**Product**
A six-rotor electric drone (hexacopter) for mapping, inspection and light cargo. Buyers are survey operators, and system builders who add their own payload.

**Why**
Crews travel by car, set up on open ground, and need long flights or a heavy payload from one aircraft.

**Flight**
- Wheelbase 1600 mm, rotor to opposite rotor.
- Payload 10.8 kg.
- 17.2 kg with batteries and no payload.
- 1.15 h of hover without payload, at 1.7 kW, until the batteries are empty.
- 88 N of thrust from each rotor, for gusts and manoeuvres.

**Must fit**
- Customers' 6S, 22 Ah lithium packs: 65 × 90 × 200 mm, 22.2 V, 2.6 kg each. Drive supply 44.4 V nominal.
- Payload face: four M4 on a 50 mm square, with 12 V, 1 A, video and control beside it.
- Room under the aircraft for a payload 200 mm square and 250 mm high.

**Handling**
- Standing height at most 550 mm.
- Breaks down for a car without tools; no piece longer than 800 mm.
- No drive unit can be fitted where it would turn the wrong way.
- Packs are changed from above, each without moving another.

**Environment**
- Flies in rain and lands on rough grass.
- A level landing at 1 m/s with full payload bends nothing.

**Business**
- 100 aircraft a year.
- A premium product: buyers pay for endurance and payload, but not for tooling that 100 a year can't repay.
- We are a small metal and plastics shop. We can't lay up or cure composites, and we assemble by hand.

**Design reasoning**

**1. What the brief asks of the structure**

- Energy: 1.7 kW × 1.15 h = 1.96 kWh. A pack holds 22.2 V × 22 Ah = 488 Wh, so four just cover it: two in series for 44.4 V, in two parallel strings.
- Take-off mass: the target is 17.2 + 10.8 = 28 kg. With a metal frame I expect 29.5 kg, and I size for that: 29.5 × 9.81 / 6 = 48 N per rotor in hover.
- Arm load: 88 N acts 498 mm outside the arm joint's mouth, which gives 44 N m.
- Landing: at 1 m/s on four feet, with an estimated 0.036 mm/N of give at each, a foot takes about 530 N, or 7.3 g.

**2. Rotors: as large as the spacing allows**

Neighbouring rotors stand 800 mm apart. A 28.5 inch propeller (724 mm) leaves 76 mm between discs. A 30 inch one would leave 38 mm, too little for flexing blades and arms. A 26 inch one needs about 10% more induced power.

At 48 N the air passes the disc at 6.9 m/s, or 333 W ideal. With an efficiency of 0.7 and an estimated 2400 rpm, that is 1.9 N m. The bought direct-drive motor is rated at 2.0. At 88 N the same sum gives 3.5 N m, against a peak of 3.6. Both margins are thin and rest on estimates, so torque and heat must be measured before release. If they fail, a larger motor is needed, which adds mass six times.

A propeller of the wrong hand would thrust downward and could throw the craft over at take-off. So a 3 mm pin stands 7 mm out of each motor's seat, 8 mm off centre for anticlockwise rotors and 13 mm for clockwise ones, and each propeller has one blind hole to match. A wrong or upturned propeller stops on the pin, where its screws end 2 mm short of their threads.

**3. The packs set the body**

Four packs stand on edge in a row. Their outer corners lie at a radius of 165 mm, so the opening has a radius of 173 mm. Two layers of flat packs would make a narrower block, but 130 mm high instead of 90, with the lower packs trapped. The deck has end stops 208 mm apart, and each pair has two straps.

**4. An inner frame carries the loads, not the shell**

A load-bearing shell would have to be cured carbon, which we can't make. Damp nylon is tens of times softer than aluminium. So a 2 mm PA6 body keeps out rain and carries the lid, and a bolted aluminium frame takes the rest.

The frame is a 1 mm floor plate and a 1.5 mm deck, 35 mm apart, with six cast arm roots between them. The same metal as one 2.5 mm plate would have about 1/600 of the bending stiffness.

At the outer lugs the arm's moment is 88 N × 0.65 m = 57 N m. Over 35 mm and two lugs that is 0.8 kN each. Registers of 5.9 mm in 6 mm holes stop a slipping joint; their play accepts scatter in the hole pattern. The deck is the compressed chord and also carries the packs, so it is the thicker.

The roots are A356, brought to T6 by the foundry. I estimate 104 MPa at full thrust. As cast the alloy yields at about 85 MPa, in T6 at 165 or more. Hardness is checked before milling.

**5. Arms that plug in**

A folding arm keeps its wires joined, but leaves about 0.6 m of arm and pod on the body, and all six stay in one bundle. A plug-in arm packs flat and can be replaced in the field.

- The tube is bought carbon, tapering from 45 to 33 mm, wall 1 mm. At the spigot's end it sees 40 N m / 1410 mm³ = 28 MPa. Aluminium of the same size would add about 0.35 kg in all.
- An aluminium spigot bears on lands of 43 and 44 mm, about 50 mm apart. They engage only in the last 10 mm, so a tilted arm doesn't jam. An M52 × 1.5 ring nut draws it home by hand.
- A 4 mm key pin lies below the axis for anticlockwise arms and above it for clockwise ones. A wrong arm stops before thread and connector engage.
- The arms rise by 4.5 degrees, which costs 0.3% of lift.

**6. Motor pod and speed controller**

A controller in the body would need three motor leads through each joint and would heat a closed box. Under the motor it needs two power contacts and a signal, and its aluminium dish lies in the rotor's wash. The pod is moulded in PA6-GF30. Its web is 4.5 mm thick under the motor and has two ribs, because a two-blade rotor rocks the motor twice a turn in forward flight. The motor stands on metal sleeves, so the nylon doesn't creep under the screws. The well drains through a side opening, and a silicone seal closes the lead slot.

**7. Legs and payload**

Each skid with its two struts slides off two pegs when the snap buttons are pressed. The struts are 6061-T6 tube, 24 × 2 mm. At the peg's end: 530 N × 233 mm / 703 mm³ = 176 MPa, against 276. A 1 mm wall would see about 310 at that force. The 7075 pegs see 530 × 275 / 505 = 289 MPa, against 503.

The payload plate hangs between rubber bushes on four flanged sleeves, bolted into the roots. If the rubber fails, the flanges still hold the plate.

**8. Power and wiring**

Hover at full payload takes an estimated 81 A, or about 40 A a string, and full thrust 180 A for seconds from full packs, or about 200 A at 44.4 V. So each string has an 80 A slow fuse. Each arm peaks at 30 A, or 33 A at 44.4 V, and has a 40 A fuse and 40 A contacts. The pack sockets stand on posts from the floor, so the deck lifts out with no wire on it. Arms go in with the packs unplugged, as a live connection would overstress the controllers.

**Making**

- Body: rotationally moulded, openings routed. Lid: formed polycarbonate.
- Roots: investment cast, faces and holes milled.
- Floor, deck, payload plate: cut sheet; the deck's stops are bent.
- Pod: injection moulded; 600 a year share the tool's cost.
- Sockets, spigots, collars, cross beams: turned and milled. Tees and sleeves: turned.
- Struts: bent soft, then aged.
- Wall ribs and lid ring: routed phenolic laminate.
- Braces: milled. Pod dishes: spun. Propeller plates: cut sheet. Pads and lead seals: laser cut.
- Power hub and speed controllers: circuit boards to our own layout.
- Bought: carbon tubes, motors and propellers, all three drilled to our drawings for their pins, packs, connectors, autopilot, radios, hinge, latch, lid gasket, O-rings.

**Assembly and service**

1. Bond the ribs into the body, fit hinge and latch, and bed the floor plate in elastic sealant.
2. Screw in the roots, then sockets, looms and connectors.
3. Bolt on braces, cross beams and payload mount; slide on the legs.
4. Fit electronics and power hub, then the deck.
5. Build each arm with its pod, bond the propeller's pin into the motor's hole for that arm's hand, plug the arm in and tighten its collar.
6. Load the packs, fit the lid, then the propellers by hand of rotation.

For service, the lid swings back, and packs and deck lift out. Four screws open a pod.

**Check against the brief**

- Wheelbase 1600 mm: met, 2 × 800 mm.
- Payload 10.8 kg: not shown. Hover at 48 N per rotor takes 1.9 of the motor's rated 2.0 N m, on an estimated speed and efficiency. The reserve for gusts, 6 × 88 / 289 N = 1.8 times the weight, is missed until the pods are stiffened; motor heat to be tested.
- 88 N per rotor: missed until the pods are stiffened, as their expected resonance lies below the speed that this thrust takes. The cast roots also need a load test, and their fatigue under gusts has yet to be worked out.
- 17.2 kg: missed, about 18.7 kg before the pods are stiffened. Metal frame and legs are the price of having no composites. I see no cheap way to save 1.5 kg, so the buyer must say: keep 18.7 kg and 1.0 h, or pay an outside shop for a load-bearing carbon shell and carbon legs, whose saving and cost have yet to be worked out?
- 1.15 h hover: missed. Power grows as mass to the 1.5, to about 1.93 kW, which leaves about 1.0 h. This hangs on the same answer.
- Packs and 44.4 V: met, with two in series, in a bay for packs up to 68 × 92 × 208 mm. Each pack lifts out alone once its pair's straps are undone.
- Payload face and supply: met, with four M4 holes on a 50 mm square and an M8 socket beside them for 12 V, video and control. Its 1 A and the video link's 0.6 A load a 3 A supply.
- Payload room: met. The mount's screw heads are 288 mm above ground, so 250 mm leaves 38. A wide payload needs a 14 mm spacer to clear them.
- Height: met, about 494 of 550 mm, at the blade tips.
- Longest piece: met, 724 of 800 mm. An arm with its pod reaches from 247 to 868 mm from the body's middle, so it is 868 − 247 = 621 mm long; its propeller, turned across it, makes it 724 mm wide.
- No tools: met. Arms and legs come off by hand, and each propeller stays screwed to its motor.
- No wrong drive unit: met, by the key pins for the arms and by the motors' pins for the propellers.
- Rain and rough grass: to be tested.
- Level landing at 1 m/s: to be tested. Struts and pegs hold; the payload plate reaches about 420 of 503 MPa. Landing on one skid above about 0.35 m/s may leave a small set at the plates' lugs. Rough grass makes such landings likely, so the thickness needed there must be worked out before release.
- Cost at 100 a year: not costed. The tools for body, lid, roots and pod must be quoted before any is ordered.
- Other weak spot: I expect a pod resonance near 3000 rpm, above hover. Vibration must be measured on the first aircraft. Full thrust takes about 2400 × √(88 / 48) = 3250 rpm, so gusts bring the rotors to it and a pod could crack in flight. The pod must be stiffened until its resonance, even with damp nylon, lies clear above that speed, at some added mass. To lie 20% above it, at 3900 rpm, takes at least (3900 / 3000)² = 1.7 times the stiffness. How the give is shared between web, neck and tube has yet to be worked out, and with it where the material must go.

**Still open**

The model that follows has none of these changes yet.

- Stiffer pods: no release without them.
- Thicker floor plate and deck at the lugs, for landings on one skid: the thickness must be worked out before release.
- Carbon shell and legs: the buyer's answer is needed before the body's mould is ordered.

design.py (build123d, millimetres) builds the pieces and their assembly, and ends with product, the parts list, where each made piece names the folder of its shop programs. Its other words: bodies: what moves as one, the first standing still; joins: how the copies of a body hold; joints: a tree, each at 0 in the pose drawn; after: joints that move first; holds_by: the pair that keeps a setting, or hand, or load; springs: their two ends; cables: drawn only; order: each copy with the way it comes from, and how far; show: about six seconds of the product at work; comes_out: pulls right out; slings: cloth or cord fast to two bodies; in_place: wound, tied or threaded where it sits; carries: the load of its use; yearly: how many are made in a year; spec: the ratings, loads, sizes and flows of such a product; aside: pushed off its place meanwhile; drives: what moves each axis; tools: tool points with their payload; balances: it walks, flies, swims or balances. Part 1 of 3:

FILE: design.py
"""Hexacopter of 1600 mm wheelbase: moulded body with a hinged lid over a bolted frame, six plug-in arms, 28.5 inch rotors, two leg sets."""
import functools
import math

from build123d import *


def sin(degrees):
    return math.sin(math.radians(degrees))


def cos(degrees):
    return math.cos(math.radians(degrees))


def tan(degrees):
    return math.tan(math.radians(degrees))


def turned(x, y, degrees):
    return x * cos(degrees) - y * sin(degrees), x * sin(degrees) + y * cos(degrees)


# ---- Layout. A station is a distance along an arm's axis from the middle of the body.
ROTOR_R = 800
ARM_COUNT, FIRST_ARM, RISE = 6, 240, 4.5  # the arms rise outward, and each rotor stands square to its arm
ARM_ANGLES = [(FIRST_ARM + k * 360 / ARM_COUNT) % 360 for k in range(ARM_COUNT)]
PROP_ANGLES = [86.5, 95, 85, 89.5, 93.5, 87.5]
FLOOR_Z, ARM_H = 313, 36
ARM_Z = FLOOR_Z + ARM_H
GLUE = 0.1

# ---- Body; here a hollow-moulded nylon skin over an aluminium frame that carries the loads
BODY_H, BODY_R, BODY_EDGE_R = 113, 198, 186
BODY_WALL, OPENING_R, FLOOR_OPENING_R = 2, 173, 169
BILGE_R, SHOULDER_R = 14, 8
SIDE_R = ((BODY_H / 2) ** 2 + (BODY_R - BODY_EDGE_R) ** 2) / (2 * (BODY_R - BODY_EDGE_R))
FLARE_START, FLARE_HALF_W, FLARE_HALF_H, FLARE_LIFT, FLARE_BLEND = 172, 78, 50, 5, 24
STUB_START, STUB_END, STUB_ROOT_D, STUB_END_D, STUB_BLEND = 241, 294, 53, 52, 20
STUB_BORE, STUB_CAP, STUB_SEAL_L = 48, 3, 8  # the stub stands 0.8 or more off its socket, on elastic sealant
RIB_T, RIB_INNER_R, RIB_ANGLES = 1.5, 174, [a + 30 for a in ARM_ANGLES]
RIB_PLAY = 0.8  # at floor and rim, for the moulding's scatter; the glue fills it
M4_HOLE, M3_HOLE, M25_HOLE, BOARD_HOLE, TAPPING_PILOT, WASHER_T = 4.5, 3.4, 2.9, 3.2, 2.3, 0.8

# ---- Frame: six cast arm roots and two braces between floor plate and deck, which are the chords of one deep plate
FLOOR_R, FLOOR_T, ROOT_H, DECK_T = 177, 1, 35, 1.5
ROOT_W, ROOT_DEPTH, ROOT_WALL, ROOT_SLOPE, ROOT_CORNER_R, ROOT_GAP = 31, 32, 1.6, 25, 4, 1
ROOT_INNER, ROOT_HEAD, ROOT_HEEL, ROOT_Y = 84, 150, 162, 20  # radii of its inner, upper outer and lower outer lugs
LUG_D, LUG_H, REGISTER_D, REGISTER_HOLE = 9, 7, 5.9, 6  # the outer lugs' registers take the chords' force
HEEL_REGISTER, HEAD_REGISTER = FLOOR_T - 0.1, DECK_T - 0.1
NOSE_H, NOSE_T, NOSE_WINDOW, BOX_WINDOW, BOX_WINDOW_AT = 39, 8, (13, 25), (21, 22), (25, 52)
WEB_HOLE, WEB_HOLES_AT = 14, (102, 126)  # on the webs' neutral axis
NOSE_BOLTS = [(x, y) for x in (-13, 13) for y in (-10, 10)]
INNER_LUGS, HEAD_LUGS, HEEL_LUGS = ([turned(r, y, a) for a in ARM_ANGLES for y in (-ROOT_Y, ROOT_Y)] for r in (ROOT_INNER, ROOT_HEAD, ROOT_HEEL))
BEAM_BOLT_X, BEAM_Y = turned(ROOT_HEEL, ROOT_Y, 60)
DAMPER_X, DAMPER_Y = turned(ROOT_INNER, -ROOT_Y, 60)
BEAM_BOLTS, DAMPERS = ([(i * x, k * y) for k in (-1, 1) for i in (-1, 1)] for x, y in ((BEAM_BOLT_X, BEAM_Y), (DAMPER_X, DAMPER_Y)))
BRACE_X, BRACE_T, BRACE_BAR, BRACE_CORNER_R, BRACE_THREAD = 50, 8, 2.5, 2.2, 8  # an X over each cross beam takes the moment of a landing on one skid
BRACE_BOLTS = [(x, y) for y in (-BEAM_Y, BEAM_Y) for x in (-BRACE_X, BRACE_X)]
UNDER_Z, DECK_Z = FLOOR_Z - FLOOR_T, FLOOR_Z + ROOT_H
DECK_TOP = DECK_Z + DECK_T
LOBE_R, LOBE_W, DECK_WINDOW = 157, 54, (96, 104)
EAR_W, EAR_L, EAR_EDGE = 22, 36, 6

# ---- Lid, formed polycarbonate here
LID_R, LID_H, DOME_R, LID_CORNER_R, LID_DRAFT, LID_GAP = 181, 56, 450, 26, 3, 2
LID_SHEET, LID_WALL = 1.2, 1.05
LID_Z = FLOOR_Z + BODY_H + LID_GAP
BAND_W, BAND_H, BAND_END, BAND_BEVEL, BAND_CORNER_R, BAND_BLEND_R = 48, 2.6, 161, 4, 10, 36  # the raised cross, before it is bevelled
DISC_R, DISC_H, DISC_BEVEL = 35, 5.5, 4
RING_T, RING_LIFT = 2, 2  # the ring lies up inside the skirt
GASKET_R, GASKET_D, GASKET_WALL = 176.5, 5, 0.5  # hollow profile, which the shut lid squeezes to 4 with about 25 N in all

# ---- Latch and hinge. Their screws stand on the curved walls at these slopes
BODY_SEAT_SLOPE, KEEPER_SLOPE, LEAF_SLOPE = 17, 58, 22
FITTING_PITCH, FITTING_CURVE_R, LATCH_W, HINGE_W, LEAF_T = 12, 200, 18, 20, 1
HINGE_R, HINGE_Z, LID_SWING = 190, LID_Z - 0.5, 110
STAY_D, STAY_Y, STAY_TURNS, EYELET_D, EYELET_T = 1.5, -70, (-80, 79), 8, 0.5  # a cord on each side of the packs, so that the hinge is not twisted
STAY_XS, STAY_LUG_R, STAY_LUG_W = (-ROOT_HEAD, ROOT_HEAD), 5, 32
RIM_NUT_BED, LID_NUT_BED = 0.02, 0.12  # a flat nut bridges the curved wall
LATCH_BAR_R, LATCH_SWING = 1.8, 90
LATCH_CATCH, LATCH_DRAW, BARREL_D, BARREL_BORE, BARREL_L, SPRING_L = 2.2, 3.5, 4.8, 3.8, 23, 15  # the horns stand 2.2 above the bar's seat

# ---- Inside the body
PAD_T = 2
UNIT_Z = FLOOR_Z + PAD_T
HUB_D, BOARD_T, HUB_POST_H, HUB_HOLE_R = 130, 1.6, 10, 53
HUB_HOLES = [turned(HUB_HOLE_R, 0, a) for a in (30, 150, 210, 330)]
HUB_Z = FLOOR_Z + HUB_POST_H
HUB_TOP = HUB_Z + BOARD_T
XT60_R, XT60_L, XT60_W, XT60_H, XT60_PITCH = 50, 17, 16, 8.3, 7.2  # Amass XT60PW
XT60_PIN_R, XT60_PIN_HOLE = XT60_R + 2, 2.7
INLET_X, INLET_Y, INLET_HOLE, SIGNAL_R, SIGNAL_TURN, PORT_R = 5.5, 4.5, 4.4, 60, -14, 43
PORTS = {"payload": 30, "autopilot": 150, "monitors": 210, "link": 330}
PACK_W, PACK_L, PACK_H = 65, 200, 90  # 6S 22 Ah lithium polymer pack; the bay takes packs up to 68 x 208 x 92
PACK_PAD_T, PAIR_X = 4, 66.5
PACK_XS = [x + dx for x in (-PAIR_X, PAIR_X) for dx in (-PACK_W / 2, PACK_W / 2)]
PACK_Z = DECK_TOP + PACK_PAD_T
BAY_W, BAY_L = 2 * (PAIR_X + PACK_W), 208
STOPS, STOP_H, STOP_BEND_R, STOP_CORNER_R = [(-112, 20), (0, 44), (112, 20)], 16, 1.5, 4  # place and width of the packs' end stops
STRAP_W, STRAP_T, STRAP_Y = 20, 1.2, 40
STRAPS = [(x, y) for x in (-PAIR_X, PAIR_X) for y in (-STRAP_Y, STRAP_Y)]
XT90_X, XT90_Y, XT90_SCREWS, XT90_PITCH, XT90_FLANGE, XT90_POST_H = 21, 138, 31, 11, 3, 35  # Amass XT90E-M
XT90S = [(x, y) for y in (-XT90_Y, XT90_Y) for x in (-XT90_X, XT90_X)]
XT90_BOLTS = [(x + dx, y) for x, y in XT90S for dx in (-XT90_SCREWS / 2, XT90_SCREWS / 2)]
XT90_Z = FLOOR_Z + XT90_POST_H + XT90_FLANGE
FUSE_L, FUSE_W, FUSE_H, FUSE_Y = 36, 16, 14, 114
BUTTON_AT, BUTTON_HOLE, VENT_AT, VENT_HOLE = (-112, -100), 7.2, (118, 95), 10
OUTLET_AT, OUTLET_HOLE, OUTLET_L = (108, 62), 8.2, 13  # the payload's socket
AUTOPILOT_AT, RECEIVER_AT, LINK_AT, MONITOR_AT = (-100, 52), (-102, -55), (108, -57), (7, 86)
AERIALS, AERIAL_L = [(-146, -55), (112, -108)], 40  # of receiver and video link
SMA_D, SMA_PITCH, SMA_HOLE, SMA_L, SMA_MATE = 6.35, 0.706, 6.5, 9, 5.5  # SMA bulkhead jack, 1/4-36
DAMPER_D, DAMPER_H, DAMPER_NECK, SLEEVE_D, SLEEVE_FLANGE_T = 18, 8, 11, 7, 1.5
PAYLOAD_T, PAYLOAD_PITCH = 2.5, 50  # payload face: four M4 on a 50 square
PAYLOAD_Z = UNDER_Z - DAMPER_H - PAYLOAD_T
SLEEVE_L = 2 * DAMPER_H + PAYLOAD_T

# ---- Arm coupling
COLLAR_START, COLLAR_L, COLLAR_D, COLLAR_END_D, GRIP_FROM, GRIP_TO = 295, 20, 58, 55, 4, 15
FLUTES, FLUTE_D, FLUTE_DEPTH = 24, 5, 1
THREAD_D, THREAD_PITCH, THREAD_L, RELIEF_D, LIP_D = 52, 1.5, 11, 52.6, 45.6  # M52 x 1.5
SOCKET_START, SOCKET_HEAD, MOUTH, SOCKET_D, SOCKET_FLOOR = 241, 295.5, 308, 46.4, 4
SOCKET_BORE, PILOT_BORE, LAND_PLAY, LAND_L = 44, 43, 0.04, 10  # two H8/f7 lands, which both engage in the last 10 only
SPIGOT_START, NOSE_LAND_L, WAIST_D, SPIGOT_BORE, RECESS_D, TAIL_L = 250, 5, 42, 40, 40.8, 36
FLANGE_D, FLANGE_T, BULKHEAD_AT, BULKHEAD_T = 49.8, 3, 253.5, 2.5
GROOVE_AT, GROOVE_W, GROOVE_D = 302, 2, 46.4
LOCK_AT, LOCK_D = 17, 47.35  # groove in the collar's lip, for an O-ring that drags on the arm
# The key pin clocks root, socket and spigot. It meets the spigot 17.5 from home, ahead of thread (13) and connector (5.5), and lies below the axis
# for anticlockwise arms and above it for clockwise ones, so that an arm of the wrong hand stops short of both
KEY_START, KEY_R, KEY_D, KEY_L, KEY_HOLE, KEY_SLIP, KEY_GUIDE, KEY_SINK, KEY_SINK_ANGLE = 235, 15, 4, 36, 3.97, 4.03, 4.1, 7, 120
DSUB_SCREWS, DSUB_POWER, DSUB_REAR, DSUB_CUTOUT = 33.3, 13.7, (10.7, 27.5), (11.4, 28.8)  # D-sub 7W2, shell size A, and its standard cut-out
DSUB_BOLTS = [(0, y) for y in (-DSUB_SCREWS / 2, DSUB_SCREWS / 2)]
ARM_PULL = 60

# ---- Arm and pod; here a carbon tube on a pod of glass-filled nylon
ARM_ROOT = MOUTH + FLANGE_T
TAPER_END, ARM_TIP, ARM_ROOT_D, ARM_TIP_D, NECK_BLEND = 700, 734, 45, 33, 8
ARM_WALL, PLUG_L, PLUG_WALL, PIN_D, PIN_HOLE = 1, 32, 2, 3, 3.1  # a cross pin clocks each bonded end of the tube
PIN_STATIONS = (ARM_ROOT + TAIL_L / 2, ARM_TIP - PLUG_L / 2)
POD_R, POD_ARC, POD_TOP, POD_BOTTOM = 62, 52, 30, -22
POD_MOUTH = -17.2  # the bottom of the pod is a dish of its own, so that the core draws
POD_WALL, POD_ROOM_R, WELL_R, WELL_FLOOR, WEB_T, MOTOR_SEAT = 1.4, 58, 46, 19, 3, 20
MOUNT_T, MOUNT_R, MOUNT_RAMP = 4.5, 29, 5  # the web is thicker under the motor
SEAT_D, LIMITER_D = 11, 7  # the motor stands on four metal sleeves
LIMITER_L = MOTOR_SEAT - WELL_FLOOR + MOUNT_T
SCUPPER_W, SCUPPER_H = 6, 8  # drains the motor's well to the outside, on its low side
BOSS_R, BOSS_D, BOSS_GRIP = 39, 6, 22
BOSSES = [turned(BOSS_R, 0, a) for a in (45, 135, 225, 315)]
POD_RIB_T, POD_RIB_BLEND, POD_RIB_START, POD_RIB_Z, POD_RIB_SLOPE = 2.4, 1.4, (-60, 15), -15, 12  # two ribs tie the motor's web to the neck
PHASE_X, PHASE_PITCH, PHASE_SLOT_W, CURB_H, SEAL_T, SEAL_SQUEEZE = -32, 9, 10, 3, 4, 0.7  # the slot passes the motor's plug, and a seal then closes it
MR60_L, MR60_W, MR60_H, MR60_PITCH, MR60_AT = 30, 20, 8.5, 6, (3, 0, 5)  # Amass MR60, mated
TWISTS, TWIST_PITCH, TWIST_R = 4, 95, 7  # of the leads in the arm
DISH_T, DISH_FLOOR_R, DISH_CORNER_R, DISH_SWEEP, DRAIN_D, DRAIN_R = 0.6, 49, 9, 75, 2.5, 47.5  # its rim stands up inside the pod's
ESC_D, ESC_T, THERMAL_T = 92, 1.2, 0.5
ESC_Z = POD_BOTTOM + DISH_T + THERMAL_T
ESC_TOP = ESC_Z + ESC_T
ESC_INLET, ESC_SIGNAL, ESC_PHASE = (-33, 7), (-43, 0), (37, 14)

# ---- Motor and propeller
MOTOR_D, MOTOR_H, MOTOR_SPOKES = 87, 27, 6
POD_STATION = (ROTOR_R + (MOTOR_SEAT + MOTOR_H) * sin(RISE)) / cos(RISE)
MOTOR_PCD, STATOR_D, STATOR_H, STATOR_Z, SLOTS, POLES = 36, 81, 10, 7, 36, 42
MOTOR_BOLTS = [turned(MOTOR_PCD / 2, 0, a) for a in (45, 135, 225, 315)]
SHAFT_D, BEARING_D, BEARING_W, BEARING_ZS = 15, 24, 5, (1.5, 15)  # bearings 6802
PROP_PCD, PROP_HUB_D, PROP_HUB_T, PILOT_D = 23, 34, 9, 10
PROP_PLATE_D, PROP_PLATE_T = 32, 2
# A pin in the motor's seat lets only a propeller of the right hand down: the first place is for anticlockwise rotors, the second for clockwise ones
PROP_PINS = [(0, 8), (0, -13)]
PROP_PIN_L, PROP_PIN_SINK, PROP_PIN_ROOM, PROP_PIN_HOLE = 12, 5, 7.5, 3.4
BLADE = [  # radius, leading edge, trailing edge, blade angle, thickness
    (0, 15, -15, 0, 8), (16, 14.5, -14.5, 1, 8), (32, 14.5, -14, 8, 8), (48, 15, -18, 16, 8), (66, 16.5, -32, 20, 7.5),
    (88, 18, -45, 20, 7), (112, 19, -48, 18, 6.5), (160, 19.5, -43, 14.5, 5.5), (220, 18.5, -35, 11.5, 4.5),
    (280, 16, -26, 9, 3.4), (328, 13.5, -19, 7.5, 2.4), (352, 11.5, -16, 7, 1.8), (362, 6, -13, 7, 1.2)]

# ---- Legs; here beams of 7075 aluminium, and struts of 6061 that are bent soft and then aged
BEAM_D, BEAM_L, BEAM_FLAT = 26, 150, 12.5
BEAM_BORE, PEG_PLAY, PEG_L, PEG_ROOT_R, BEAM_SEAT, BEAM_ACCESS_D = 15, 0.25, 42, 1.2, 9.8, 8
BEAM_SLOT = (84, 14)  # lightens the beam's top, and leaves it stronger than its pegs
BEAM_Z = UNDER_Z - BEAM_FLAT
CATCH_X, CATCH_D, CATCH_HOLE, STRUT_HOLE = 105, 5, 5.2, 5.4
STRUT_START = BEAM_L / 2 + PEG_ROOT_R
STRUT_D, STRUT_BEND_R, STRUT_TOP, STRUT_MIDDLE, STRUT_BENDS = 24, 150, 42, 90, (33, 53)
STRUT_WALL = 2
PEG_D = STRUT_D - 2 * STRUT_WALL - PEG_PLAY
SKID_D, SKID_L, CAP_D, CAP_L = 12, 678, 17, 28
SKID_WALL, CAP_END, CAP_BORE = 1, 5, 11.6
TEE_D, TEE_BELOW, TEE_ABOVE, TEE_SCREW_AT = 25, 9, 8, 13
TEE_PLUG_L, TEE_BORE, TEE_FLOOR, TEE_HOLE = 16, 15, 7.5, 12.2
FOOT_D, SOLE_D, FOOT_T, FOOT_SEAT, FOOT_SUNK = 20, 16.8, 5, 20.5, 1.5  # rubber sole
STRUT_SLOPE = sum(STRUT_BENDS)
KNEE_X = STRUT_START + STRUT_TOP + STRUT_MIDDLE * cos(STRUT_BENDS[0]) + STRUT_BEND_R * sin(STRUT_SLOPE)
KNEE_Z = BEAM_Z - STRUT_MIDDLE * sin(STRUT_BENDS[0]) - STRUT_BEND_R * (1 - cos(STRUT_SLOPE))
SKID_Z = (TEE_BELOW - FOOT_SUNK + FOOT_T) * sin(STRUT_SLOPE) + SOLE_D / 2 * cos(STRUT_SLOPE)
SKID_X = KNEE_X + (KNEE_Z - SKID_Z) / tan(STRUT_SLOPE)
STRUT_FOOT = (KNEE_Z - SKID_Z) / sin(STRUT_SLOPE) - TEE_ABOVE

UP = (Align.CENTER, Align.CENTER, Align.MIN)
DOWN = (Align.CENTER, Align.CENTER, Align.MAX)
FLIP = Rot(180, 0, 0)
ARM_AXIS = Pos(0, 0, ARM_H) * Rot(0, -RISE, 0)
ALONG_X, ALONG_Y = (0, 90, 0), (90, 0, 0)


def section(points):
    """A half section in the XZ plane through (radius, z) points, to be revolved."""
    with BuildSketch(Plane.XZ, mode=Mode.PRIVATE) as half:
        Polygon(*points, align=None)
    return half.sketch


# ================= Body =================

@functools.cache
def body_skin(wall=0.0):
    """The closed moulding, or with wall the room inside it. The underside is at z = 0."""
    with BuildPart() as stub:
        with BuildSketch(Plane.YZ.offset(FLARE_START)):
            with Locations((0, FLARE_LIFT)):
                Ellipse(FLARE_HALF_W - 1.25 * wall, FLARE_HALF_H - 1.06 * wall)
        with BuildSketch(Plane.YZ.offset(STUB_START)):
            Circle(STUB_ROOT_D / 2 - wall)
        loft()
        with BuildSketch(Plane.YZ.offset(STUB_START)):
            Circle(STUB_ROOT_D / 2 - wall)
        with BuildSketch(Plane.YZ.offset(STUB_END - 0.85 * wall)):
            Circle(STUB_END_D / 2 - wall)
        with BuildSketch(Plane.YZ.offset(STUB_END + STUB_CAP - wall)):
            Circle(STUB_END_D / 6)
        loft(ruled=True)
        fillet([e for e in stub.edges() if e.is_closed and abs((e @ 0).X - STUB_START) < 0.1], STUB_BLEND + wall)
    with BuildPart() as skin:
        with BuildSketch(Plane.XZ.rotated((0, 0, 30))) as half:
            with BuildLine():
                Polyline((BODY_EDGE_R - wall * 0.65, BODY_H - wall), (0, BODY_H - wall), (0, wall), (BODY_EDGE_R - wall * 0.65, wall))
                ThreePointArc((BODY_EDGE_R - wall * 0.65, wall), (BODY_R - wall, BODY_H / 2), (BODY_EDGE_R - wall * 0.65, BODY_H - wall))
            make_face()
            fillet(half.vertices().group_by(Axis.Y)[0].sort_by(Axis.X)[-1], BILGE_R - wall)
            fillet(half.vertices().group_by(Axis.Y)[-1].sort_by(Axis.X)[-1], SHOULDER_R - wall)
        revolve()
        with PolarLocations(0, ARM_COUNT):
            add(ARM_AXIS * stub.part)
        roots = [e for e in skin.edges().filter_by(GeomType.BSPLINE) if FLARE_START < math.hypot((e @ 0.5).X, (e @ 0.5).Y) < BODY_R + 1]
        fillet(roots, FLARE_BLEND + wall)
    return skin.part


def seat(centre_r, centre_z, radius, slope):
    """A frame on a round wall, on the +y side: z is the outward normal, and y runs down the wall."""
    return Pos(0, centre_r + radius * cos(slope), centre_z + radius * sin(slope)) * Rot(slope - 90, 0, 0)


LID_CORNER_X = LID_R - LID_CORNER_R
LID_CORNER_Z = math.sqrt((DOME_R - LID_CORNER_R) ** 2 - LID_CORNER_X ** 2) + LID_H - DOME_R
BODY_SEAT = seat(BODY_R - SIDE_R, BODY_H / 2, SIDE_R, BODY_SEAT_SLOPE)
LEAF_SEAT = seat(LID_CORNER_X, LID_CORNER_Z, LID_CORNER_R, LEAF_SLOPE)
KEEPER_SEAT = seat(LID_CORNER_X, LID_CORNER_Z, LID_CORNER_R, KEEPER_SLOPE)
FRONT = Rot(0, 0, 180)
PAIR = [Pos(0, 0, -FITTING_CURVE_R) * Rot(0, math.degrees(side * FITTING_PITCH / 2 / FITTING_CURVE_R), 0) * Pos(0, 0, FITTING_CURVE_R) for side in (-1, 1)]
BODY_SCREWS = [side * BODY_SEAT * at for side in (Rot(), FRONT) for at in PAIR]
LID_SCREWS = [place * at for place in (LEAF_SEAT, FRONT * KEEPER_SEAT) for at in PAIR]
STUB_MOUTHS = [Rot(0, 0, a) * ARM_AXIS * Pos(STUB_END + STUB_CAP, 0, 0) * Rot(0, 90, 0) for a in ARM_ANGLES]
STUB_DEPTH = 8


def make_body():
    with BuildPart() as body:
        add(body_skin())
        add(body_skin(BODY_WALL), mode=Mode.SUBTRACT)
        Cylinder(FLOOR_OPENING_R, 4 * BODY_WALL, mode=Mode.SUBTRACT)
        with Locations((0, 0, BODY_H)):
            Cylinder(OPENING_R, 4 * BODY_WALL, mode=Mode.SUBTRACT)
        with Locations(*STUB_MOUTHS):
            Cylinder(STUB_BORE / 2, 2 * STUB_DEPTH, rotation=(0, 0, 45), mode=Mode.SUBTRACT)
        with Locations(*BODY_SCREWS):
            Cylinder(M25_HOLE / 2, 4 * BODY_WALL, mode=Mode.SUBTRACT)
    return body.part


def make_wall_rib():
    """Perforated upright between floor and rim; x is the body's radius, y its height."""
    inset = BODY_WALL + GLUE
    edge_r = BODY_EDGE_R - inset * 0.65
    with BuildPart() as rib:
        with BuildSketch() as outline:
            with BuildLine():
                Polyline((edge_r, BODY_H - inset), (RIB_INNER_R, BODY_H - inset), (RIB_INNER_R, inset), (edge_r, inset))
                ThreePointArc((edge_r, inset), (BODY_R - inset, BODY_H / 2), (edge_r, BODY_H - inset))
            make_face()
            fillet(outline.vertices().group_by(Axis.Y)[0].sort_by(Axis.X)[-1], BILGE_R - inset)
            fillet(outline.vertices().group_by(Axis.Y)[-1].sort_by(Axis.X)[-1], SHOULDER_R - inset)
            with Locations((RIB_INNER_R + 9.5, BODY_H / 2)):
                Rectangle(BODY_R, BODY_H - 2 * (inset + RIB_PLAY), mode=Mode.INTERSECT)
                with GridLocations(0, 28, 1, 3):
                    RectangleRounded(10, 21, 4, mode=Mode.SUBTRACT)
        extrude(amount=RIB_T)
    return rib.part


# ================= Frame =================

NOSE = ARM_AXIS * Pos(SOCKET_START, 0, 0) * Rot(0, 90, 0)  # the root's face for the socket: z outward, x downward
ROOT_AXIS = Pos(NOSE.position) * Rot(0, 90 - ROOT_SLOPE, 0)
ROOT_END = ROOT_INNER - LUG_D / 2
UPPER_LUGS, LOWER_LUGS = ([(x, y) for x in (ROOT_INNER, outer) for y in (-ROOT_Y, ROOT_Y)] for outer in (ROOT_HEAD, ROOT_HEEL))
BRACE_HOLES = [Pos(x, y, BRACE_T / 2) * Rot(turn, 0, 0) for y, turn in ((0, 90), (ROOT_H, -90)) for x in (-BRACE_X, BRACE_X)]
FLOOR_HOLES = [(M4_HOLE, INNER_LUGS + BRACE_BOLTS), (M3_HOLE, HUB_HOLES + XT90_BOLTS), (BUTTON_HOLE, [BUTTON_AT]), (OUTLET_HOLE, [OUTLET_AT]), (VENT_HOLE, [VENT_AT]), (SMA_HOLE, AERIALS)]


@functools.cache
def root_room():
    """The way for the loom: between the webs, up the box and out through the nose."""
    width, depth, under_top = ROOT_W - 2 * ROOT_WALL, ROOT_DEPTH - 2 * ROOT_WALL, ROOT_H - ROOT_GAP - ROOT_WALL
    with BuildPart() as room:
        with BuildSketch(Plane(ROOT_AXIS)):
            RectangleRounded(depth, width, ROOT_CORNER_R - ROOT_WALL)
        extrude(amount=-SOCKET_START)
        split(bisect_by=Plane(NOSE).offset(-NOSE_T), keep=Keep.BOTTOM)
        with BuildSketch(Plane(ROOT_AXIS)):
            with Locations((-1, 0)):
                RectangleRounded(*NOSE_WINDOW, 3)
        extrude(amount=2 * NOSE_T, both=True)
        with BuildSketch(Plane.XZ):
            Polygon((0, -ROOT_H), (ROOT_HEEL, -ROOT_H), (ROOT_HEEL, under_top), (ROOT_HEAD - LUG_D, under_top), (ROOT_HEAD - LUG_D, 2 * ROOT_H), (0, 2 * ROOT_H), align=None)
        extrude(amount=width / 2, both=True)
    return room.part


@functools.cache
def root_casting(stock=0.0):
    """The root before it is drilled; stock lies on the lugs' faces and on the nose."""
    with BuildPart() as root:
        with BuildSketch(Plane(ROOT_AXIS)):
            RectangleRounded(ROOT_DEPTH, ROOT_W, ROOT_CORNER_R)
        extrude(amount=ROOT_HEEL - ROOT_END + 20, both=True)
        split(bisect_by=Plane(NOSE).offset(-NOSE_T), keep=Keep.BOTTOM)
        split(bisect_by=Plane.XY.offset(ROOT_GAP))
        with BuildSketch(Plane(NOSE).offset(-NOSE_T)):
            RectangleRounded(NOSE_H, ROOT_W, ROOT_CORNER_R + 2)
        extrude(amount=NOSE_T + stock)
        with BuildSketch(Plane.XZ):
            Polygon((ROOT_END, ROOT_GAP), (ROOT_HEEL, ROOT_GAP), (ROOT_HEEL + LUG_D / 2, LUG_H), (ROOT_HEEL + LUG_D / 2, ROOT_H - ROOT_GAP), (ROOT_END, ROOT_H - ROOT_GAP), align=None)
        extrude(amount=ROOT_W / 2, both=True)
        for places, face, way in ((LOWER_LUGS, 0, 1), (UPPER_LUGS, ROOT_H, -1)):
            with BuildSketch(Plane.XY.offset(face - way * stock)):
                for x in {x for x, y in places}:
                    with Locations((x, 0)):
                        SlotCenterToCenter(2 * ROOT_Y, LUG_D, rotation=90)
            extrude(amount=way * (LUG_H + stock))
        add(root_room(), mode=Mode.SUBTRACT)
        with BuildSketch(Plane.XZ):
            with Locations(*[(x, ROOT_H / 2) for x in WEB_HOLES_AT]):
                Circle(WEB_HOLE / 2)
        extrude(amount=ROOT_W, both=True, mode=Mode.SUBTRACT)
        with BuildSketch(Plane(ROOT_AXIS * Rot(90, 0, 0))):
            with Locations(*[(0, -back) for back in BOX_WINDOW_AT]):
                RectangleRounded(*BOX_WINDOW, 6)
        extrude(amount=ROOT_W, both=True, mode=Mode.SUBTRACT)
    return root.part


def make_arm_root():
    """Leads an arm's moment from its socket down into floor plate and deck. x is the body's radius, and z = 0 the floor plate's top."""
    with BuildPart() as root:
        add(root_casting())
        with Locations(*LOWER_LUGS[2:]):
            Cylinder(REGISTER_D / 2, HEEL_REGISTER, align=DOWN)
        with Locations(*[(x, y, ROOT_H) for x, y in UPPER_LUGS[2:]]):
            Cylinder(REGISTER_D / 2, HEAD_REGISTER, align=UP)
        with Locations(*LOWER_LUGS, *[(x, y, ROOT_H) for x, y in UPPER_LUGS]):
            Cylinder(2, 2 * LUG_H + 2, mode=Mode.SUBTRACT)
        with BuildSketch(Plane(NOSE)):
            with Locations(*NOSE_BOLTS):
                Circle(2)
            with GridLocations(2 * KEY_R, 0, 2, 1):
                Circle(KEY_SLIP / 2)
        extrude(amount=-NOSE_T - 3, mode=Mode.SUBTRACT)
    return root.part


def make_brace():
    """Stands on a cross beam's two inner screws, and passes their shear to the deck; y is its height."""
    with BuildPart() as brace:
        with BuildSketch() as outline:
            with Locations((0, ROOT_H / 2)):
                for way in (-1, 1):
                    rise = ROOT_H / 2 - BRACE_T / 2
                    Rectangle(2 * math.hypot(BRACE_X, rise), BRACE_BAR, rotation=way * math.degrees(math.atan2(rise, BRACE_X)))
                with GridLocations(2 * BRACE_X, 0, 2, 1):
                    Rectangle(BRACE_T, ROOT_H)
            fillet(outline.vertices().filter_by(lambda v: 0.1 < v.Y < ROOT_H - 0.1), BRACE_CORNER_R)
        extrude(amount=BRACE_T)
        with Locations(*BRACE_HOLES):
            Cylinder(2, BRACE_THREAD + 3, align=DOWN, mode=Mode.SUBTRACT)
    return brace.part


def make_floor_plate():
    """The frame's lower chord, and the body's floor."""
    with BuildPart() as plate:
        with BuildSketch():
            Circle(FLOOR_R)
            for d, places in [*FLOOR_HOLES, (REGISTER_HOLE, HEEL_LUGS)]:
                with Locations(*places):
                    Circle(d / 2, mode=Mode.SUBTRACT)
        extrude(amount=FLOOR_T)
    return plate.part


def bay_outline(length):
    """What lies under the packs, with its windows."""
    with BuildSketch(mode=Mode.PRIVATE) as bay:
        RectangleRounded(BAY_W, length, 4)
        RectangleRounded(*DECK_WINDOW, 24, mode=Mode.SUBTRACT)
        with GridLocations(202, 122, 2, 2):
            RectangleRounded(42, 58, 10, mode=Mode.SUBTRACT)
        with GridLocations(0, 172, 1, 2):
            SlotOverall(28, 18, mode=Mode.SUBTRACT)
    return bay.sketch


STOP_ROOT = BAY_L / 2 - STOP_BEND_R


@functools.cache
def deck_outline():
    """The flat part of the deck: the packs' bay, a lobe over each root, and ears over the braces."""
    with BuildSketch(mode=Mode.PRIVATE) as outline:
        add(bay_outline(2 * STOP_ROOT))
        with PolarLocations((LOBE_R + ROOT_INNER) / 2, ARM_COUNT):
            RectangleRounded(LOBE_R - ROOT_INNER, LOBE_W, 6)
        with GridLocations(2 * (BRACE_X - EAR_EDGE) + EAR_W, 2 * (BEAM_Y + EAR_EDGE) - EAR_L, 2, 2):
            RectangleRounded(EAR_W, EAR_L, EAR_EDGE)
        with PolarLocations((ROOT_HEAD + ROOT_INNER) / 2, ARM_COUNT):
            SlotOverall(46, 22, mode=Mode.SUBTRACT)
        for d, places in ((M4_HOLE, INNER_LUGS + BRACE_BOLTS), (REGISTER_HOLE, HEAD_LUGS)):
            with Locations(*places):
                Circle(d / 2, mode=Mode.SUBTRACT)
    return outline.sketch


def make_deck():
    """The frame's upper chord. It carries the packs between six upturned end stops, and lifts out with no wire on it."""
    with BuildPart() as stops:
        for x, width in STOPS:
            with BuildSketch(Plane.YZ.offset(x)):
                with Locations((STOP_ROOT, DECK_T + STOP_BEND_R)):
                    Circle(STOP_BEND_R + DECK_T)
                    Circle(STOP_BEND_R, mode=Mode.SUBTRACT)
                    Rectangle(STOP_H, STOP_H, align=(Align.MIN, Align.MAX), mode=Mode.INTERSECT)
                with Locations((BAY_L / 2, DECK_T + STOP_BEND_R)):
                    Rectangle(DECK_T, STOP_H - STOP_BEND_R, align=Align.MIN)
            extrude(amount=width / 2, both=True)
        fillet(stops.edges().filter_by(Axis.Y).group_by(Axis.Z)[-1], STOP_CORNER_R)
    with BuildPart() as deck:
        extrude(deck_outline(), DECK_T)
        with PolarLocations(0, 2):
            add(stops.part)
    return deck.part


def make_pack_pad():
    """Non-slip mat, which lifts the packs clear of the screw heads."""
    with BuildPart() as pad:
        with BuildSketch():
            add(bay_outline(PACK_L))
            with Locations(*INNER_LUGS):
                Circle(5, mode=Mode.SUBTRACT)
        extrude(amount=PACK_PAD_T)
    return pad.part


def make_payload_plate():
    with BuildPart() as plate:
        with BuildSketch() as outline:
            for way in (-1, 1):
                SlotCenterPoint((0, 0), (way * DAMPER_X, DAMPER_Y), DAMPER_D + 8)
            Circle(PAYLOAD_PITCH * 0.7)
            fillet(outline.vertices().filter_by(lambda v: v.center().length < PAYLOAD_PITCH), 10)
            Circle(16, mode=Mode.SUBTRACT)
            with Locations(*DAMPERS):
                Circle(DAMPER_NECK / 2, mode=Mode.SUBTRACT)
            with GridLocations(PAYLOAD_PITCH, PAYLOAD_PITCH, 2, 2):
                Circle(M4_HOLE / 2, mode=Mode.SUBTRACT)
        extrude(amount=PAYLOAD_T)
    return plate.part


SLEEVE_OUTSIDE = [(DAMPER_D / 2, -SLEEVE_FLANGE_T), (DAMPER_D / 2, 0), (SLEEVE_D / 2, 0), (SLEEVE_D / 2, SLEEVE_L - 0.3), (SLEEVE_D / 2 - 0.3, SLEEVE_L)]


def make_damper_sleeve():
    """Bolted up into a root. The payload presses its rubber onto the flange, which the plate's hole can't pass."""
    with BuildPart() as sleeve:
        revolve(section([*SLEEVE_OUTSIDE, (M4_HOLE / 2, SLEEVE_L), (M4_HOLE / 2, -SLEEVE_FLANGE_T)]))
    return sleeve.part


def make_module_pad():
    with BuildPart() as pad:
        with BuildSketch():
            RectangleRounded(20, 30, 2)
        extrude(amount=PAD_T)
    return pad.part


def make_power_hub():
    with BuildPart() as board:
        with BuildSketch():
            Circle(HUB_D / 2)
            with Locations(*HUB_HOLES):
                Circle(BOARD_HOLE / 2, mode=Mode.SUBTRACT)
            with GridLocations(2 * INLET_X, 0, 2, 1):
                SlotCenterToCenter(2 * INLET_Y, INLET_HOLE, rotation=90, mode=Mode.SUBTRACT)
            with PolarLocations(XT60_PIN_R, ARM_COUNT):
                with GridLocations(0, XT60_PITCH, 1, 2):
                    Circle(XT60_PIN_HOLE / 2, mode=Mode.SUBTRACT)
        extrude(amount=BOARD_T)
    return board.part


# ================= Lid =================

@functools.cache
def lid_skin(wall=0.0, skirt=0.0):
    """The solid lid, or with wall the room under it; skirt draws it further down. The rim is at z = 0."""
    shift = wall * tan(45 / 2)
    corner_r, crown_slope = LID_CORNER_R - wall, math.degrees(math.acos(LID_CORNER_X / (DOME_R - LID_CORNER_R)))
    corner = [(LID_CORNER_X + corner_r * cos(a), LID_CORNER_Z + corner_r * sin(a)) for a in (LID_DRAFT, crown_slope)]
    foot = (corner[0][0] + (corner[0][1] + skirt) * tan(LID_DRAFT), -skirt)
    disc = (DISC_R - shift, LID_H + DISC_H - wall)
    disc_foot_r = DISC_R + 2 * DISC_BEVEL - shift
    disc_foot = (disc_foot_r, math.sqrt((DOME_R - wall) ** 2 - disc_foot_r ** 2) + LID_H - DOME_R)
    with BuildPart() as cross:
        with BuildSketch(Plane.XY.offset(LID_CORNER_Z)) as plan:
            with PolarLocations(0, 2, 45, 180):
                RectangleRounded(2 * (BAND_END - shift), BAND_W - 2 * shift, BAND_CORNER_R - shift)
            fillet(plan.vertices().filter_by(lambda v: v.center().length < BAND_W), BAND_BLEND_R + shift)
        extrude(amount=2 * LID_H)
        with Locations((0, 0, LID_H - DOME_R)):
            Sphere(DOME_R + BAND_H - wall, rotation=ALONG_X, mode=Mode.INTERSECT)
        chamfer(cross.faces().filter_by(GeomType.SPHERE).edges(), BAND_BEVEL)
    with BuildPart() as skin:
        with BuildSketch(Plane.XZ):
            with BuildLine():
                Polyline(disc_foot, disc, (0, disc[1]), (0, -skirt), foot, corner[0])
                RadiusArc(*corner, -corner_r)
                RadiusArc(corner[1], disc_foot, wall - DOME_R)
            make_face()
        revolve()
        add(cross.part)
    return skin.part


def make_lid():
    with BuildPart() as lid:
        add(lid_skin())
        add(lid_skin(LID_WALL, 1), mode=Mode.SUBTRACT)
        with Locations(*LID_SCREWS):
            Cylinder(M25_HOLE / 2, 6 * LID_WALL, mode=Mode.SUBTRACT)
    return lid.part


def make_lid_ring():
    """The flat rim that bears on the gasket, with a flared lug for each stay."""
    with BuildPart() as ring:
        with BuildSketch() as outline:
            Circle(LID_CORNER_X + math.sqrt((LID_CORNER_R - LID_WALL - GLUE) ** 2 - (RING_LIFT + RING_T - LID_CORNER_Z) ** 2))
            Circle(OPENING_R - 0.5, mode=Mode.SUBTRACT)
            with Locations(*[Pos(x, STAY_Y) * Rot(0, 0, math.degrees(math.atan2(STAY_Y, x))) for x in STAY_XS]):
                tangent = STAY_LUG_R * cos(45)
                Circle(STAY_LUG_R)
                Polygon((-tangent, tangent), (-tangent, -tangent), *[(STAY_LUG_W / 2 - 2 * tangent, side * STAY_LUG_W / 2) for side in (-1, 1)], align=None)
                Circle(M25_HOLE / 2, mode=Mode.SUBTRACT)
            fillet(outline.vertices().filter_by(lambda v: 2 * STAY_LUG_R < math.hypot(abs(v.X) - ROOT_HEAD, v.Y - STAY_Y) < STAY_LUG_W), 8)
        extrude(amount=RING_T)
    return ring.part


# ================= Arm coupling =================

def tube_radius(station, wall=0.0):
    return (ARM_ROOT_D + (ARM_TIP_D - ARM_ROOT_D) * min((station - ARM_ROOT) / (TAPER_END - ARM_ROOT), 1)) / 2 - wall


# Outsides and bores as (radius, z), with z rising outward along the arm
SOCKET_L, HEAD_Z, PILOT_Z = MOUTH - SOCKET_START, SOCKET_HEAD - SOCKET_START, SPIGOT_START + LAND_L - SOCKET_START
SOCKET_OUTSIDE = [(SOCKET_D / 2 - 0.5, 0), (SOCKET_D / 2, 0.5), (SOCKET_D / 2, HEAD_Z), (THREAD_D / 2, HEAD_Z), (THREAD_D / 2, SOCKET_L - 1), (THREAD_D / 2 - 1, SOCKET_L)]
SOCKET_INSIDE = [(PILOT_BORE / 2, SOCKET_FLOOR), (PILOT_BORE / 2, PILOT_Z), (SOCKET_BORE / 2, PILOT_Z + 2), (SOCKET_BORE / 2, SOCKET_L - 1.5), (SOCKET_BORE / 2 + 0.6, SOCKET_L)]
FLANGE_Z, TAIL_Z, SPIGOT_L, BULKHEAD_Z = (station - SPIGOT_START for station in (MOUTH, ARM_ROOT, ARM_ROOT + TAIL_L, BULKHEAD_AT))
NOSE_LAND_R, LAND_R = (PILOT_BORE - LAND_PLAY) / 2, (SOCKET_BORE - LAND_PLAY) / 2
SPIGOT_OUTSIDE = [(NOSE_LAND_R - 0.4, 0), (NOSE_LAND_R, 1.5), (NOSE_LAND_R, NOSE_LAND_L), (WAIST_D / 2, NOSE_LAND_L + 2), (WAIST_D / 2, FLANGE_Z - LAND_L - 3),
                  (LAND_R, FLANGE_Z - LAND_L), (LAND_R, FLANGE_Z), (FLANGE_D / 2, FLANGE_Z), (FLANGE_D / 2, TAIL_Z),
                  (tube_radius(ARM_ROOT, ARM_WALL + GLUE), TAIL_Z), (tube_radius(ARM_ROOT + TAIL_L, ARM_WALL + GLUE), SPIGOT_L)]
LIP_Z = ARM_ROOT - COLLAR_START

COLLAR_OUTSIDE = [(COLLAR_END_D / 2 - 0.5, 0), (COLLAR_END_D / 2, 0.5), (COLLAR_END_D / 2, GRIP_FROM - 0.5), (COLLAR_D / 2, GRIP_FROM + 0.5), (COLLAR_D / 2, GRIP_TO - 0.5),
                  (COLLAR_END_D / 2, GRIP_TO + 0.5), (COLLAR_END_D / 2, LIP_Z + 1), (LIP_D / 2 + 2.2, COLLAR_L)]
COLLAR_INSIDE = [(THREAD_D / 2, 0), (THREAD_D / 2, THREAD_L), (RELIEF_D / 2, THREAD_L), (RELIEF_D / 2, LIP_Z), (LIP_D / 2, LIP_Z), (LIP_D / 2, COLLAR_L)]
FLUTE_R = COLLAR_D / 2 - FLUTE_DEPTH + FLUTE_D / 2


def dsub_cutout():
    with BuildSketch(mode=Mode.PRIVATE) as cutout:
        RectangleRounded(*DSUB_CUTOUT, 3)
        with Locations(*DSUB_BOLTS):
            Circle(2.5 / 2)
    return cutout.sketch


def make_socket():
    """Bolted to a root through its floor, which also holds the connector and the key pin."""
    with BuildPart() as socket:
        revolve(section([(0, 0), *SOCKET_OUTSIDE, *SOCKET_INSIDE[::-1], (0, SOCKET_FLOOR)]))
        with Locations((0, 0, GROOVE_AT - SOCKET_START)):
            Cylinder(GROOVE_D / 2, GROOVE_W, align=UP, mode=Mode.SUBTRACT)
        with BuildSketch():
            add(dsub_cutout())
            with Locations(*NOSE_BOLTS):
                Circle(M4_HOLE / 2)
            with Locations((KEY_R, 0)):
                Circle(KEY_HOLE / 2)
        extrude(amount=SOCKET_FLOOR, mode=Mode.SUBTRACT)
    return socket.part


def make_spigot():
    """Bonded and pinned into the arm's root. Its two lands carry the bending, and its bulkhead holds the connector and takes the key pin."""
    with BuildPart() as spigot:
        revolve(section([(0, BULKHEAD_Z), (RECESS_D / 2, BULKHEAD_Z), (RECESS_D / 2, 0), *SPIGOT_OUTSIDE,
                         (SPIGOT_BORE / 2, SPIGOT_L), (SPIGOT_BORE / 2, BULKHEAD_Z + BULKHEAD_T), (0, BULKHEAD_Z + BULKHEAD_T)]))
        extrude(dsub_cutout(), BULKHEAD_Z + BULKHEAD_T, mode=Mode.SUBTRACT)
        with Locations(Pos(KEY_R, 0, BULKHEAD_Z) * FLIP):
            CounterSinkHole(KEY_GUIDE / 2, KEY_SINK / 2, 2 * BULKHEAD_T, KEY_SINK_ANGLE)
        with Locations((0, 0, PIN_STATIONS[0] - SPIGOT_START)):
            Cylinder(PIN_HOLE / 2, FLANGE_D, rotation=ALONG_Y, mode=Mode.SUBTRACT)
    return spigot.part


def make_collar():
    """Fluted ring nut, captive on the arm behind the spigot's flange."""
    with BuildPart() as collar:
        revolve(section(COLLAR_OUTSIDE + COLLAR_INSIDE[::-1]))
        with Locations((0, 0, LOCK_AT)):
            Cylinder(LOCK_D / 2, GROOVE_W, align=UP, mode=Mode.SUBTRACT)
        with PolarLocations(FLUTE_R, FLUTES, 180 / FLUTES):
            Cylinder(FLUTE_D / 2, COLLAR_L, align=UP, mode=Mode.SUBTRACT)
    return collar.part


# ================= Pod =================

NECK_X = ARM_TIP - POD_STATION
PLUG_R = ARM_TIP_D / 2 - ARM_WALL - GLUE
UNDER_WEB, UNDER_MOUNT = WELL_FLOOR - WEB_T, WELL_FLOOR - MOUNT_T


def pod_radius(z, wall=0.0):
    return POD_R - POD_ARC + math.sqrt((POD_ARC - wall) ** 2 - z ** 2)


def phase_slot(margin=0.0):
    with BuildSketch(mode=Mode.PRIVATE) as slot:
        SlotCenterToCenter(MR60_W, PHASE_SLOT_W + 2 * margin, rotation=90)
    return slot.sketch


@functools.cache
def pod_skin():
    """The solid pod with its plug for the tube and the motor's well. The origin is where the arm's axis meets the rotor's."""
    below, above = POD_MOUTH - 20, POD_TOP + 12
    with BuildPart() as skin:
        with BuildSketch(Plane.XZ):
            with BuildLine():
                Polyline((pod_radius(above), above), (0, above), (0, below), (pod_radius(below), below))
                ThreePointArc((pod_radius(below), below), (POD_R, 0), (pod_radius(above), above))
            make_face()
        revolve()
        with BuildSketch(Plane.YZ.offset(NECK_X)):
            Circle(ARM_TIP_D / 2)
        extrude(amount=-NECK_X - WELL_R)
        fillet(skin.edges().filter_by(GeomType.BSPLINE), NECK_BLEND)
        with BuildSketch(Plane.YZ.offset(NECK_X)):
            Circle(PLUG_R)
        extrude(amount=-PLUG_L)
        chamfer(skin.edges().sort_by(Axis.X)[0], 0.6)
        split(bisect_by=Plane.XY.offset(POD_TOP), keep=Keep.BOTTOM)
        revolve(section([(0, below - 1), (POD_R + 10, below - 1), (POD_R + 10, POD_MOUTH), (0, POD_MOUTH)]), mode=Mode.SUBTRACT)
        revolve(section([(0, WELL_FLOOR), (WELL_R - 0.3, WELL_FLOOR), (WELL_R, POD_TOP), (0, POD_TOP)]), mode=Mode.SUBTRACT)
        fillet(skin.edges().group_by(Axis.Z)[-1].sort_by(SortBy.LENGTH)[-1], 3)
        fillet(skin.edges().group_by(Axis.Z)[-1].sort_by(SortBy.LENGTH)[0], 1)
        with BuildSketch(Plane.XY.offset(WELL_FLOOR)):
            with Locations(*MOTOR_BOLTS):
                Circle(SEAT_D / 2)
        extrude(amount=MOTOR_SEAT - WELL_FLOOR, taper=3)
        with BuildSketch(Plane.XY.offset(WELL_FLOOR)):
            with Locations((PHASE_X, 0)):
                add(phase_slot(POD_WALL))
        extrude(amount=CURB_H, taper=2)
    return skin.part


@functools.cache
def pod_ribs():
    """Two drafted ribs under the motor web. Each runs from the wall beside the neck through two posts, and grows shallower on the way."""
    course = [POD_RIB_START, BOSSES[1], BOSSES[0]]
    flank = lambda side: [(x, y + side * POD_RIB_T / 2) for x, y in course]
    with BuildPart() as ribs:
        with BuildSketch(Plane.XY.offset(POD_RIB_Z)):
            Polygon(*flank(-1), *reversed(flank(1)), align=None)
        extrude(amount=POD_TOP - POD_RIB_Z, taper=-0.6)
        split(bisect_by=Plane((*POD_RIB_START, POD_RIB_Z), z_dir=(-sin(POD_RIB_SLOPE), 0, cos(POD_RIB_SLOPE))))
        mirror(about=Plane.XZ)
    return ribs.part


@functools.cache
def pod_room():
    """The room under the motor web, open downward. The ribs stand in it, and a block is left in its rim for the scupper to pass through."""
    crown = POD_TOP - POD_WALL - 0.4
    knee = math.sqrt((POD_ARC - POD_WALL) ** 2 - (POD_ROOM_R - 0.4 - POD_R + POD_ARC) ** 2)
    with BuildPart() as room:
        with BuildSketch(Plane.XZ):
            with BuildLine():
                Polyline((pod_radius(crown, POD_WALL), crown), (WELL_R + POD_WALL, crown), (WELL_R + POD_WALL - 0.3, UNDER_WEB),
                         (MOUNT_R + MOUNT_RAMP, UNDER_WEB), (MOUNT_R, UNDER_MOUNT), (0, UNDER_MOUNT),
                         (0, POD_MOUTH - 1), (POD_ROOM_R + 0.1, POD_MOUTH - 1), (pod_radius(knee, POD_WALL), knee))
                RadiusArc((pod_radius(knee, POD_WALL), knee), (pod_radius(crown, POD_WALL), crown), POD_WALL - POD_ARC)
            make_face()
        revolve()
        with BuildSketch(Plane.XY.offset(UNDER_WEB)):
            with Locations((-WELL_R, 0)):
                Rectangle(2 * (POD_R - WELL_R), SCUPPER_W + 2 * POD_WALL)
        extrude(amount=POD_TOP - UNDER_WEB, taper=-1, mode=Mode.SUBTRACT)
        add(pod_ribs(), mode=Mode.SUBTRACT)
        fillet(room.edges(Select.NEW), POD_RIB_BLEND)
    return room.part


@functools.cache
def pod_passages():
    """What the mould's slide forms: the plug's bore and the scupper."""
    run = POD_R + PLUG_L + 40
    with BuildPart() as passages:
        with BuildSketch(Plane.YZ.offset(4 - POD_ROOM_R)):
            Circle(PLUG_R - PLUG_WALL - 0.3)
        extrude(amount=-run, taper=-0.6)
        with BuildSketch(Plane.YZ.offset(2 - WELL_R)):
            with Locations((0, WELL_FLOOR + SCUPPER_H / 2)):
                RectangleRounded(SCUPPER_W, SCUPPER_H, 2)
        extrude(amount=-run, taper=-0.6)
    return passages.part


@functools.cache
def pod_bosses():
    """Four drafted posts that carry the speed controller and the dish."""
    height = UNDER_WEB + 1 - ESC_TOP
    with BuildPart() as bosses:
        with Locations(*[(x, y, ESC_TOP) for x, y in BOSSES]):
            Cone(BOSS_D / 2, BOSS_D / 2 + height * tan(0.6), height, align=UP)
    return bosses.part


@functools.cache
def pod_windows():
    """What the upper half of the mould forms in the web: the holes for the sleeves, and the lead slot."""
    with BuildPart() as windows:
        with Locations(*[(x, y, UNDER_MOUNT) for x, y in MOTOR_BOLTS]):
            Cylinder(LIMITER_D / 2 - 0.04, LIMITER_L, align=UP)
        with BuildSketch(Plane.XY.offset(UNDER_MOUNT)):
            with Locations((PHASE_X, 0)):
                add(phase_slot())
        extrude(amount=MOUNT_T + CURB_H, taper=-0.6)
    return windows.part


@functools.cache
def pod_pilots():
    """Blind cored holes for the dish's tapping screws."""
    with BuildPart() as pilots:
        with Locations(*[(x, y, ESC_TOP) for x, y in BOSSES]):
            Cone(TAPPING_PILOT / 2 + 0.1, TAPPING_PILOT / 2 - 0.1, BOSS_GRIP, align=UP)
    return pilots.part


def make_pod():
    with BuildPart() as pod:
        add(pod_skin())
        add(pod_room(), mode=Mode.SUBTRACT)
        add(pod_passages(), mode=Mode.SUBTRACT)
        add(pod_bosses())
        add(pod_windows(), mode=Mode.SUBTRACT)
        add(pod_pilots(), mode=Mode.SUBTRACT)
        with Locations((PIN_STATIONS[1] - POD_STATION, 0, 0)):
            Cylinder(PIN_HOLE / 2, ARM_TIP_D, rotation=ALONG_Y, mode=Mode.SUBTRACT)
    return pod.part


def make_lead_seal():
    """Closes the lead slot round the three phase leads; it is slit to each hole, and they are bedded in silicone."""
    with BuildPart() as seal:
        with BuildSketch():
            add(phase_slot(SEAL_SQUEEZE))
            with GridLocations(0, PHASE_PITCH, 1, 3):
                Circle(3 / 2, mode=Mode.SUBTRACT)
        extrude(amount=SEAL_T)
    return seal.part


def make_dish():
    """The pod's bottom and the speed controller's heat sink. Its inner floor is at z = 0."""
    inner_r = DISH_CORNER_R - DISH_T
    rim = lambda radius: (DISH_FLOOR_R + radius * sin(DISH_SWEEP), inner_r - radius * cos(DISH_SWEEP))
    with BuildPart() as dish:
        with BuildSketch(Plane.XZ):
            with BuildLine():
                Polyline((DISH_FLOOR_R, 0), (0, 0), (0, -DISH_T), (DISH_FLOOR_R, -DISH_T))
                RadiusArc((DISH_FLOOR_R, -DISH_T), rim(DISH_CORNER_R), -DISH_CORNER_R)
                Line(rim(DISH_CORNER_R), rim(inner_r))
                RadiusArc(rim(inner_r), (DISH_FLOOR_R, 0), inner_r)
            make_face()
        revolve()
        with Locations(*BOSSES):
            Hole(M3_HOLE / 2)
        with PolarLocations(DRAIN_R, 2):
            Hole(DRAIN_D / 2)
    return dish.part


def make_speed_controller(thickness=ESC_T):
    with BuildPart() as board:
        with BuildSketch():
            Circle(ESC_D / 2)
            with Locations(*BOSSES):
                Circle(BOARD_HOLE / 2, mode=Mode.SUBTRACT)
        extrude(amount=thickness)
    return board.part


def make_thermal_pad():
    """Insulates the back of the board from the dish."""
    return make_speed_controller(THERMAL_T)


def make_prop_plate():
    with BuildPart() as plate:
        with BuildSketch():
            Circle(PROP_PLATE_D / 2)
            Circle(PILOT_D / 2, mode=Mode.SUBTRACT)
            with PolarLocations(PROP_PCD / 2, 4, 45):
                Circle(M3_HOLE / 2, mode=Mode.SUBTRACT)
        extrude(amount=PROP_PLATE_T)
    return plate.part


# ================= Legs =================

BEAM_END = BEAM_L / 2 + PEG_L
BEAM_HOLES = [(x, 0) for x in (-BEAM_BOLT_X, -BRACE_X, BRACE_X, BEAM_BOLT_X)]
PEG_OUTSIDE = [(BEAM_D / 2, BEAM_L / 2 - 0.5), (BEAM_D / 2 - 0.5, BEAM_L / 2), (PEG_D / 2, BEAM_L / 2), (PEG_D / 2, BEAM_END - 2), (PEG_D / 2 - 0.7, BEAM_END)]
TEE_TOP = TEE_ABOVE + TEE_PLUG_L
TEE_OUTSIDE = [(TEE_D / 2 - 1, -TEE_BELOW), (TEE_D / 2, 1 - TEE_BELOW), (TEE_D / 2, TEE_ABOVE), (PEG_D / 2, TEE_ABOVE), (PEG_D / 2, TEE_TOP - 1), (PEG_D / 2 - 0.5, TEE_TOP)]
TEE = Pos(SKID_X, 0, SKID_Z) * Rot(0, STRUT_SLOPE - 90, 0)
STRUT_TEE = Pos(-STRUT_START, 0, -BEAM_Z) * TEE


def make_cross_beam():
    """Along x, with its flat against the floor and a peg for a strut at each end."""
    with BuildPart() as beam:
        with BuildSketch() as outline:
            half = [(z, r) for r, z in PEG_OUTSIDE] + [(BEAM_END, BEAM_BORE / 2)]
            Polygon(*half, *[(-x, r) for x, r in half[::-1]], align=None)
            fillet(outline.vertices().filter_by(lambda v: math.hypot(abs(v.X) - BEAM_L / 2, v.Y - PEG_D / 2) < 0.01), PEG_ROOT_R)
        revolve(axis=Axis.X)
        split(bisect_by=Plane.XY.offset(BEAM_FLAT), keep=Keep.BOTTOM)
        with BuildSketch():
            SlotOverall(*BEAM_SLOT)
        extrude(amount=BEAM_D, mode=Mode.SUBTRACT)
        with Locations(*BEAM_HOLES):
            Cylinder(M4_HOLE / 2, BEAM_D, align=UP, mode=Mode.SUBTRACT)
            with Locations((0, 0, BEAM_SEAT)):
                Cylinder(BEAM_ACCESS_D / 2, BEAM_D, align=DOWN, mode=Mode.SUBTRACT)
        with GridLocations(2 * CATCH_X, 0, 2, 1):
            Cylinder(CATCH_HOLE / 2, BEAM_D, align=DOWN, mode=Mode.SUBTRACT)
    return beam.part


def make_strut():
    """The origin is the middle of its upper end."""
    with BuildPart() as strut:
        with BuildLine(Plane.XZ):
            leg = Line((0, 0), (STRUT_TOP, 0))
            for bend, straight in zip(STRUT_BENDS, (STRUT_MIDDLE, STRUT_FOOT)):
                arc = JernArc(leg @ 1, leg % 1, STRUT_BEND_R, -bend)
                leg = Line(arc @ 1, arc @ 1 + (arc % 1) * straight)
        with BuildSketch(Plane.YZ):
            Circle(STRUT_D / 2)
            Circle(STRUT_D / 2 - STRUT_WALL, mode=Mode.SUBTRACT)
        sweep()
        with Locations((CATCH_X - STRUT_START, 0, 0)):
            Cylinder(STRUT_HOLE / 2, STRUT_D, align=DOWN, mode=Mode.SUBTRACT)
        with Locations(STRUT_TEE * Pos(0, 0, TEE_SCREW_AT)):
            Cylinder(M25_HOLE / 2, 2 * STRUT_D, rotation=ALONG_Y, mode=Mode.SUBTRACT)
    return strut.part


def make_tee():
    """The strut's foot: z up the strut, the skid along y, and a recess for the rubber sole."""
    with BuildPart() as tee:
        sole = [(0, FOOT_SUNK - TEE_BELOW), (FOOT_SEAT / 2, FOOT_SUNK - TEE_BELOW), (FOOT_SEAT / 2, -TEE_BELOW)]
        revolve(section(TEE_OUTSIDE + [(TEE_BORE / 2, TEE_TOP), (TEE_BORE / 2, TEE_FLOOR), (0, TEE_FLOOR)] + sole))
        Cylinder(TEE_HOLE / 2, 2 * TEE_D, rotation=ALONG_Y, mode=Mode.SUBTRACT)
        with Locations((0, 0, TEE_SCREW_AT)):
            Cylinder(2.5 / 2, 2 * TEE_D, rotation=ALONG_Y, mode=Mode.SUBTRACT)
    return tee.part


# ================= Bought units =================

def make_arm():
    """Roll-wrapped carbon tube, which comes cut to length with both pin holes drilled in one setting; z is its station."""
    stations = (ARM_ROOT, TAPER_END, ARM_TIP)
    with BuildPart() as arm:
        revolve(section([(tube_radius(s), s) for s in stations] + [(tube_radius(s, ARM_WALL), s) for s in stations[::-1]]))
        with Locations(*[(0, 0, s) for s in PIN_STATIONS]):
            Cylinder(PIN_HOLE / 2, 2 * ARM_ROOT_D, rotation=ALONG_Y, mode=Mode.SUBTRACT)
    return arm.part
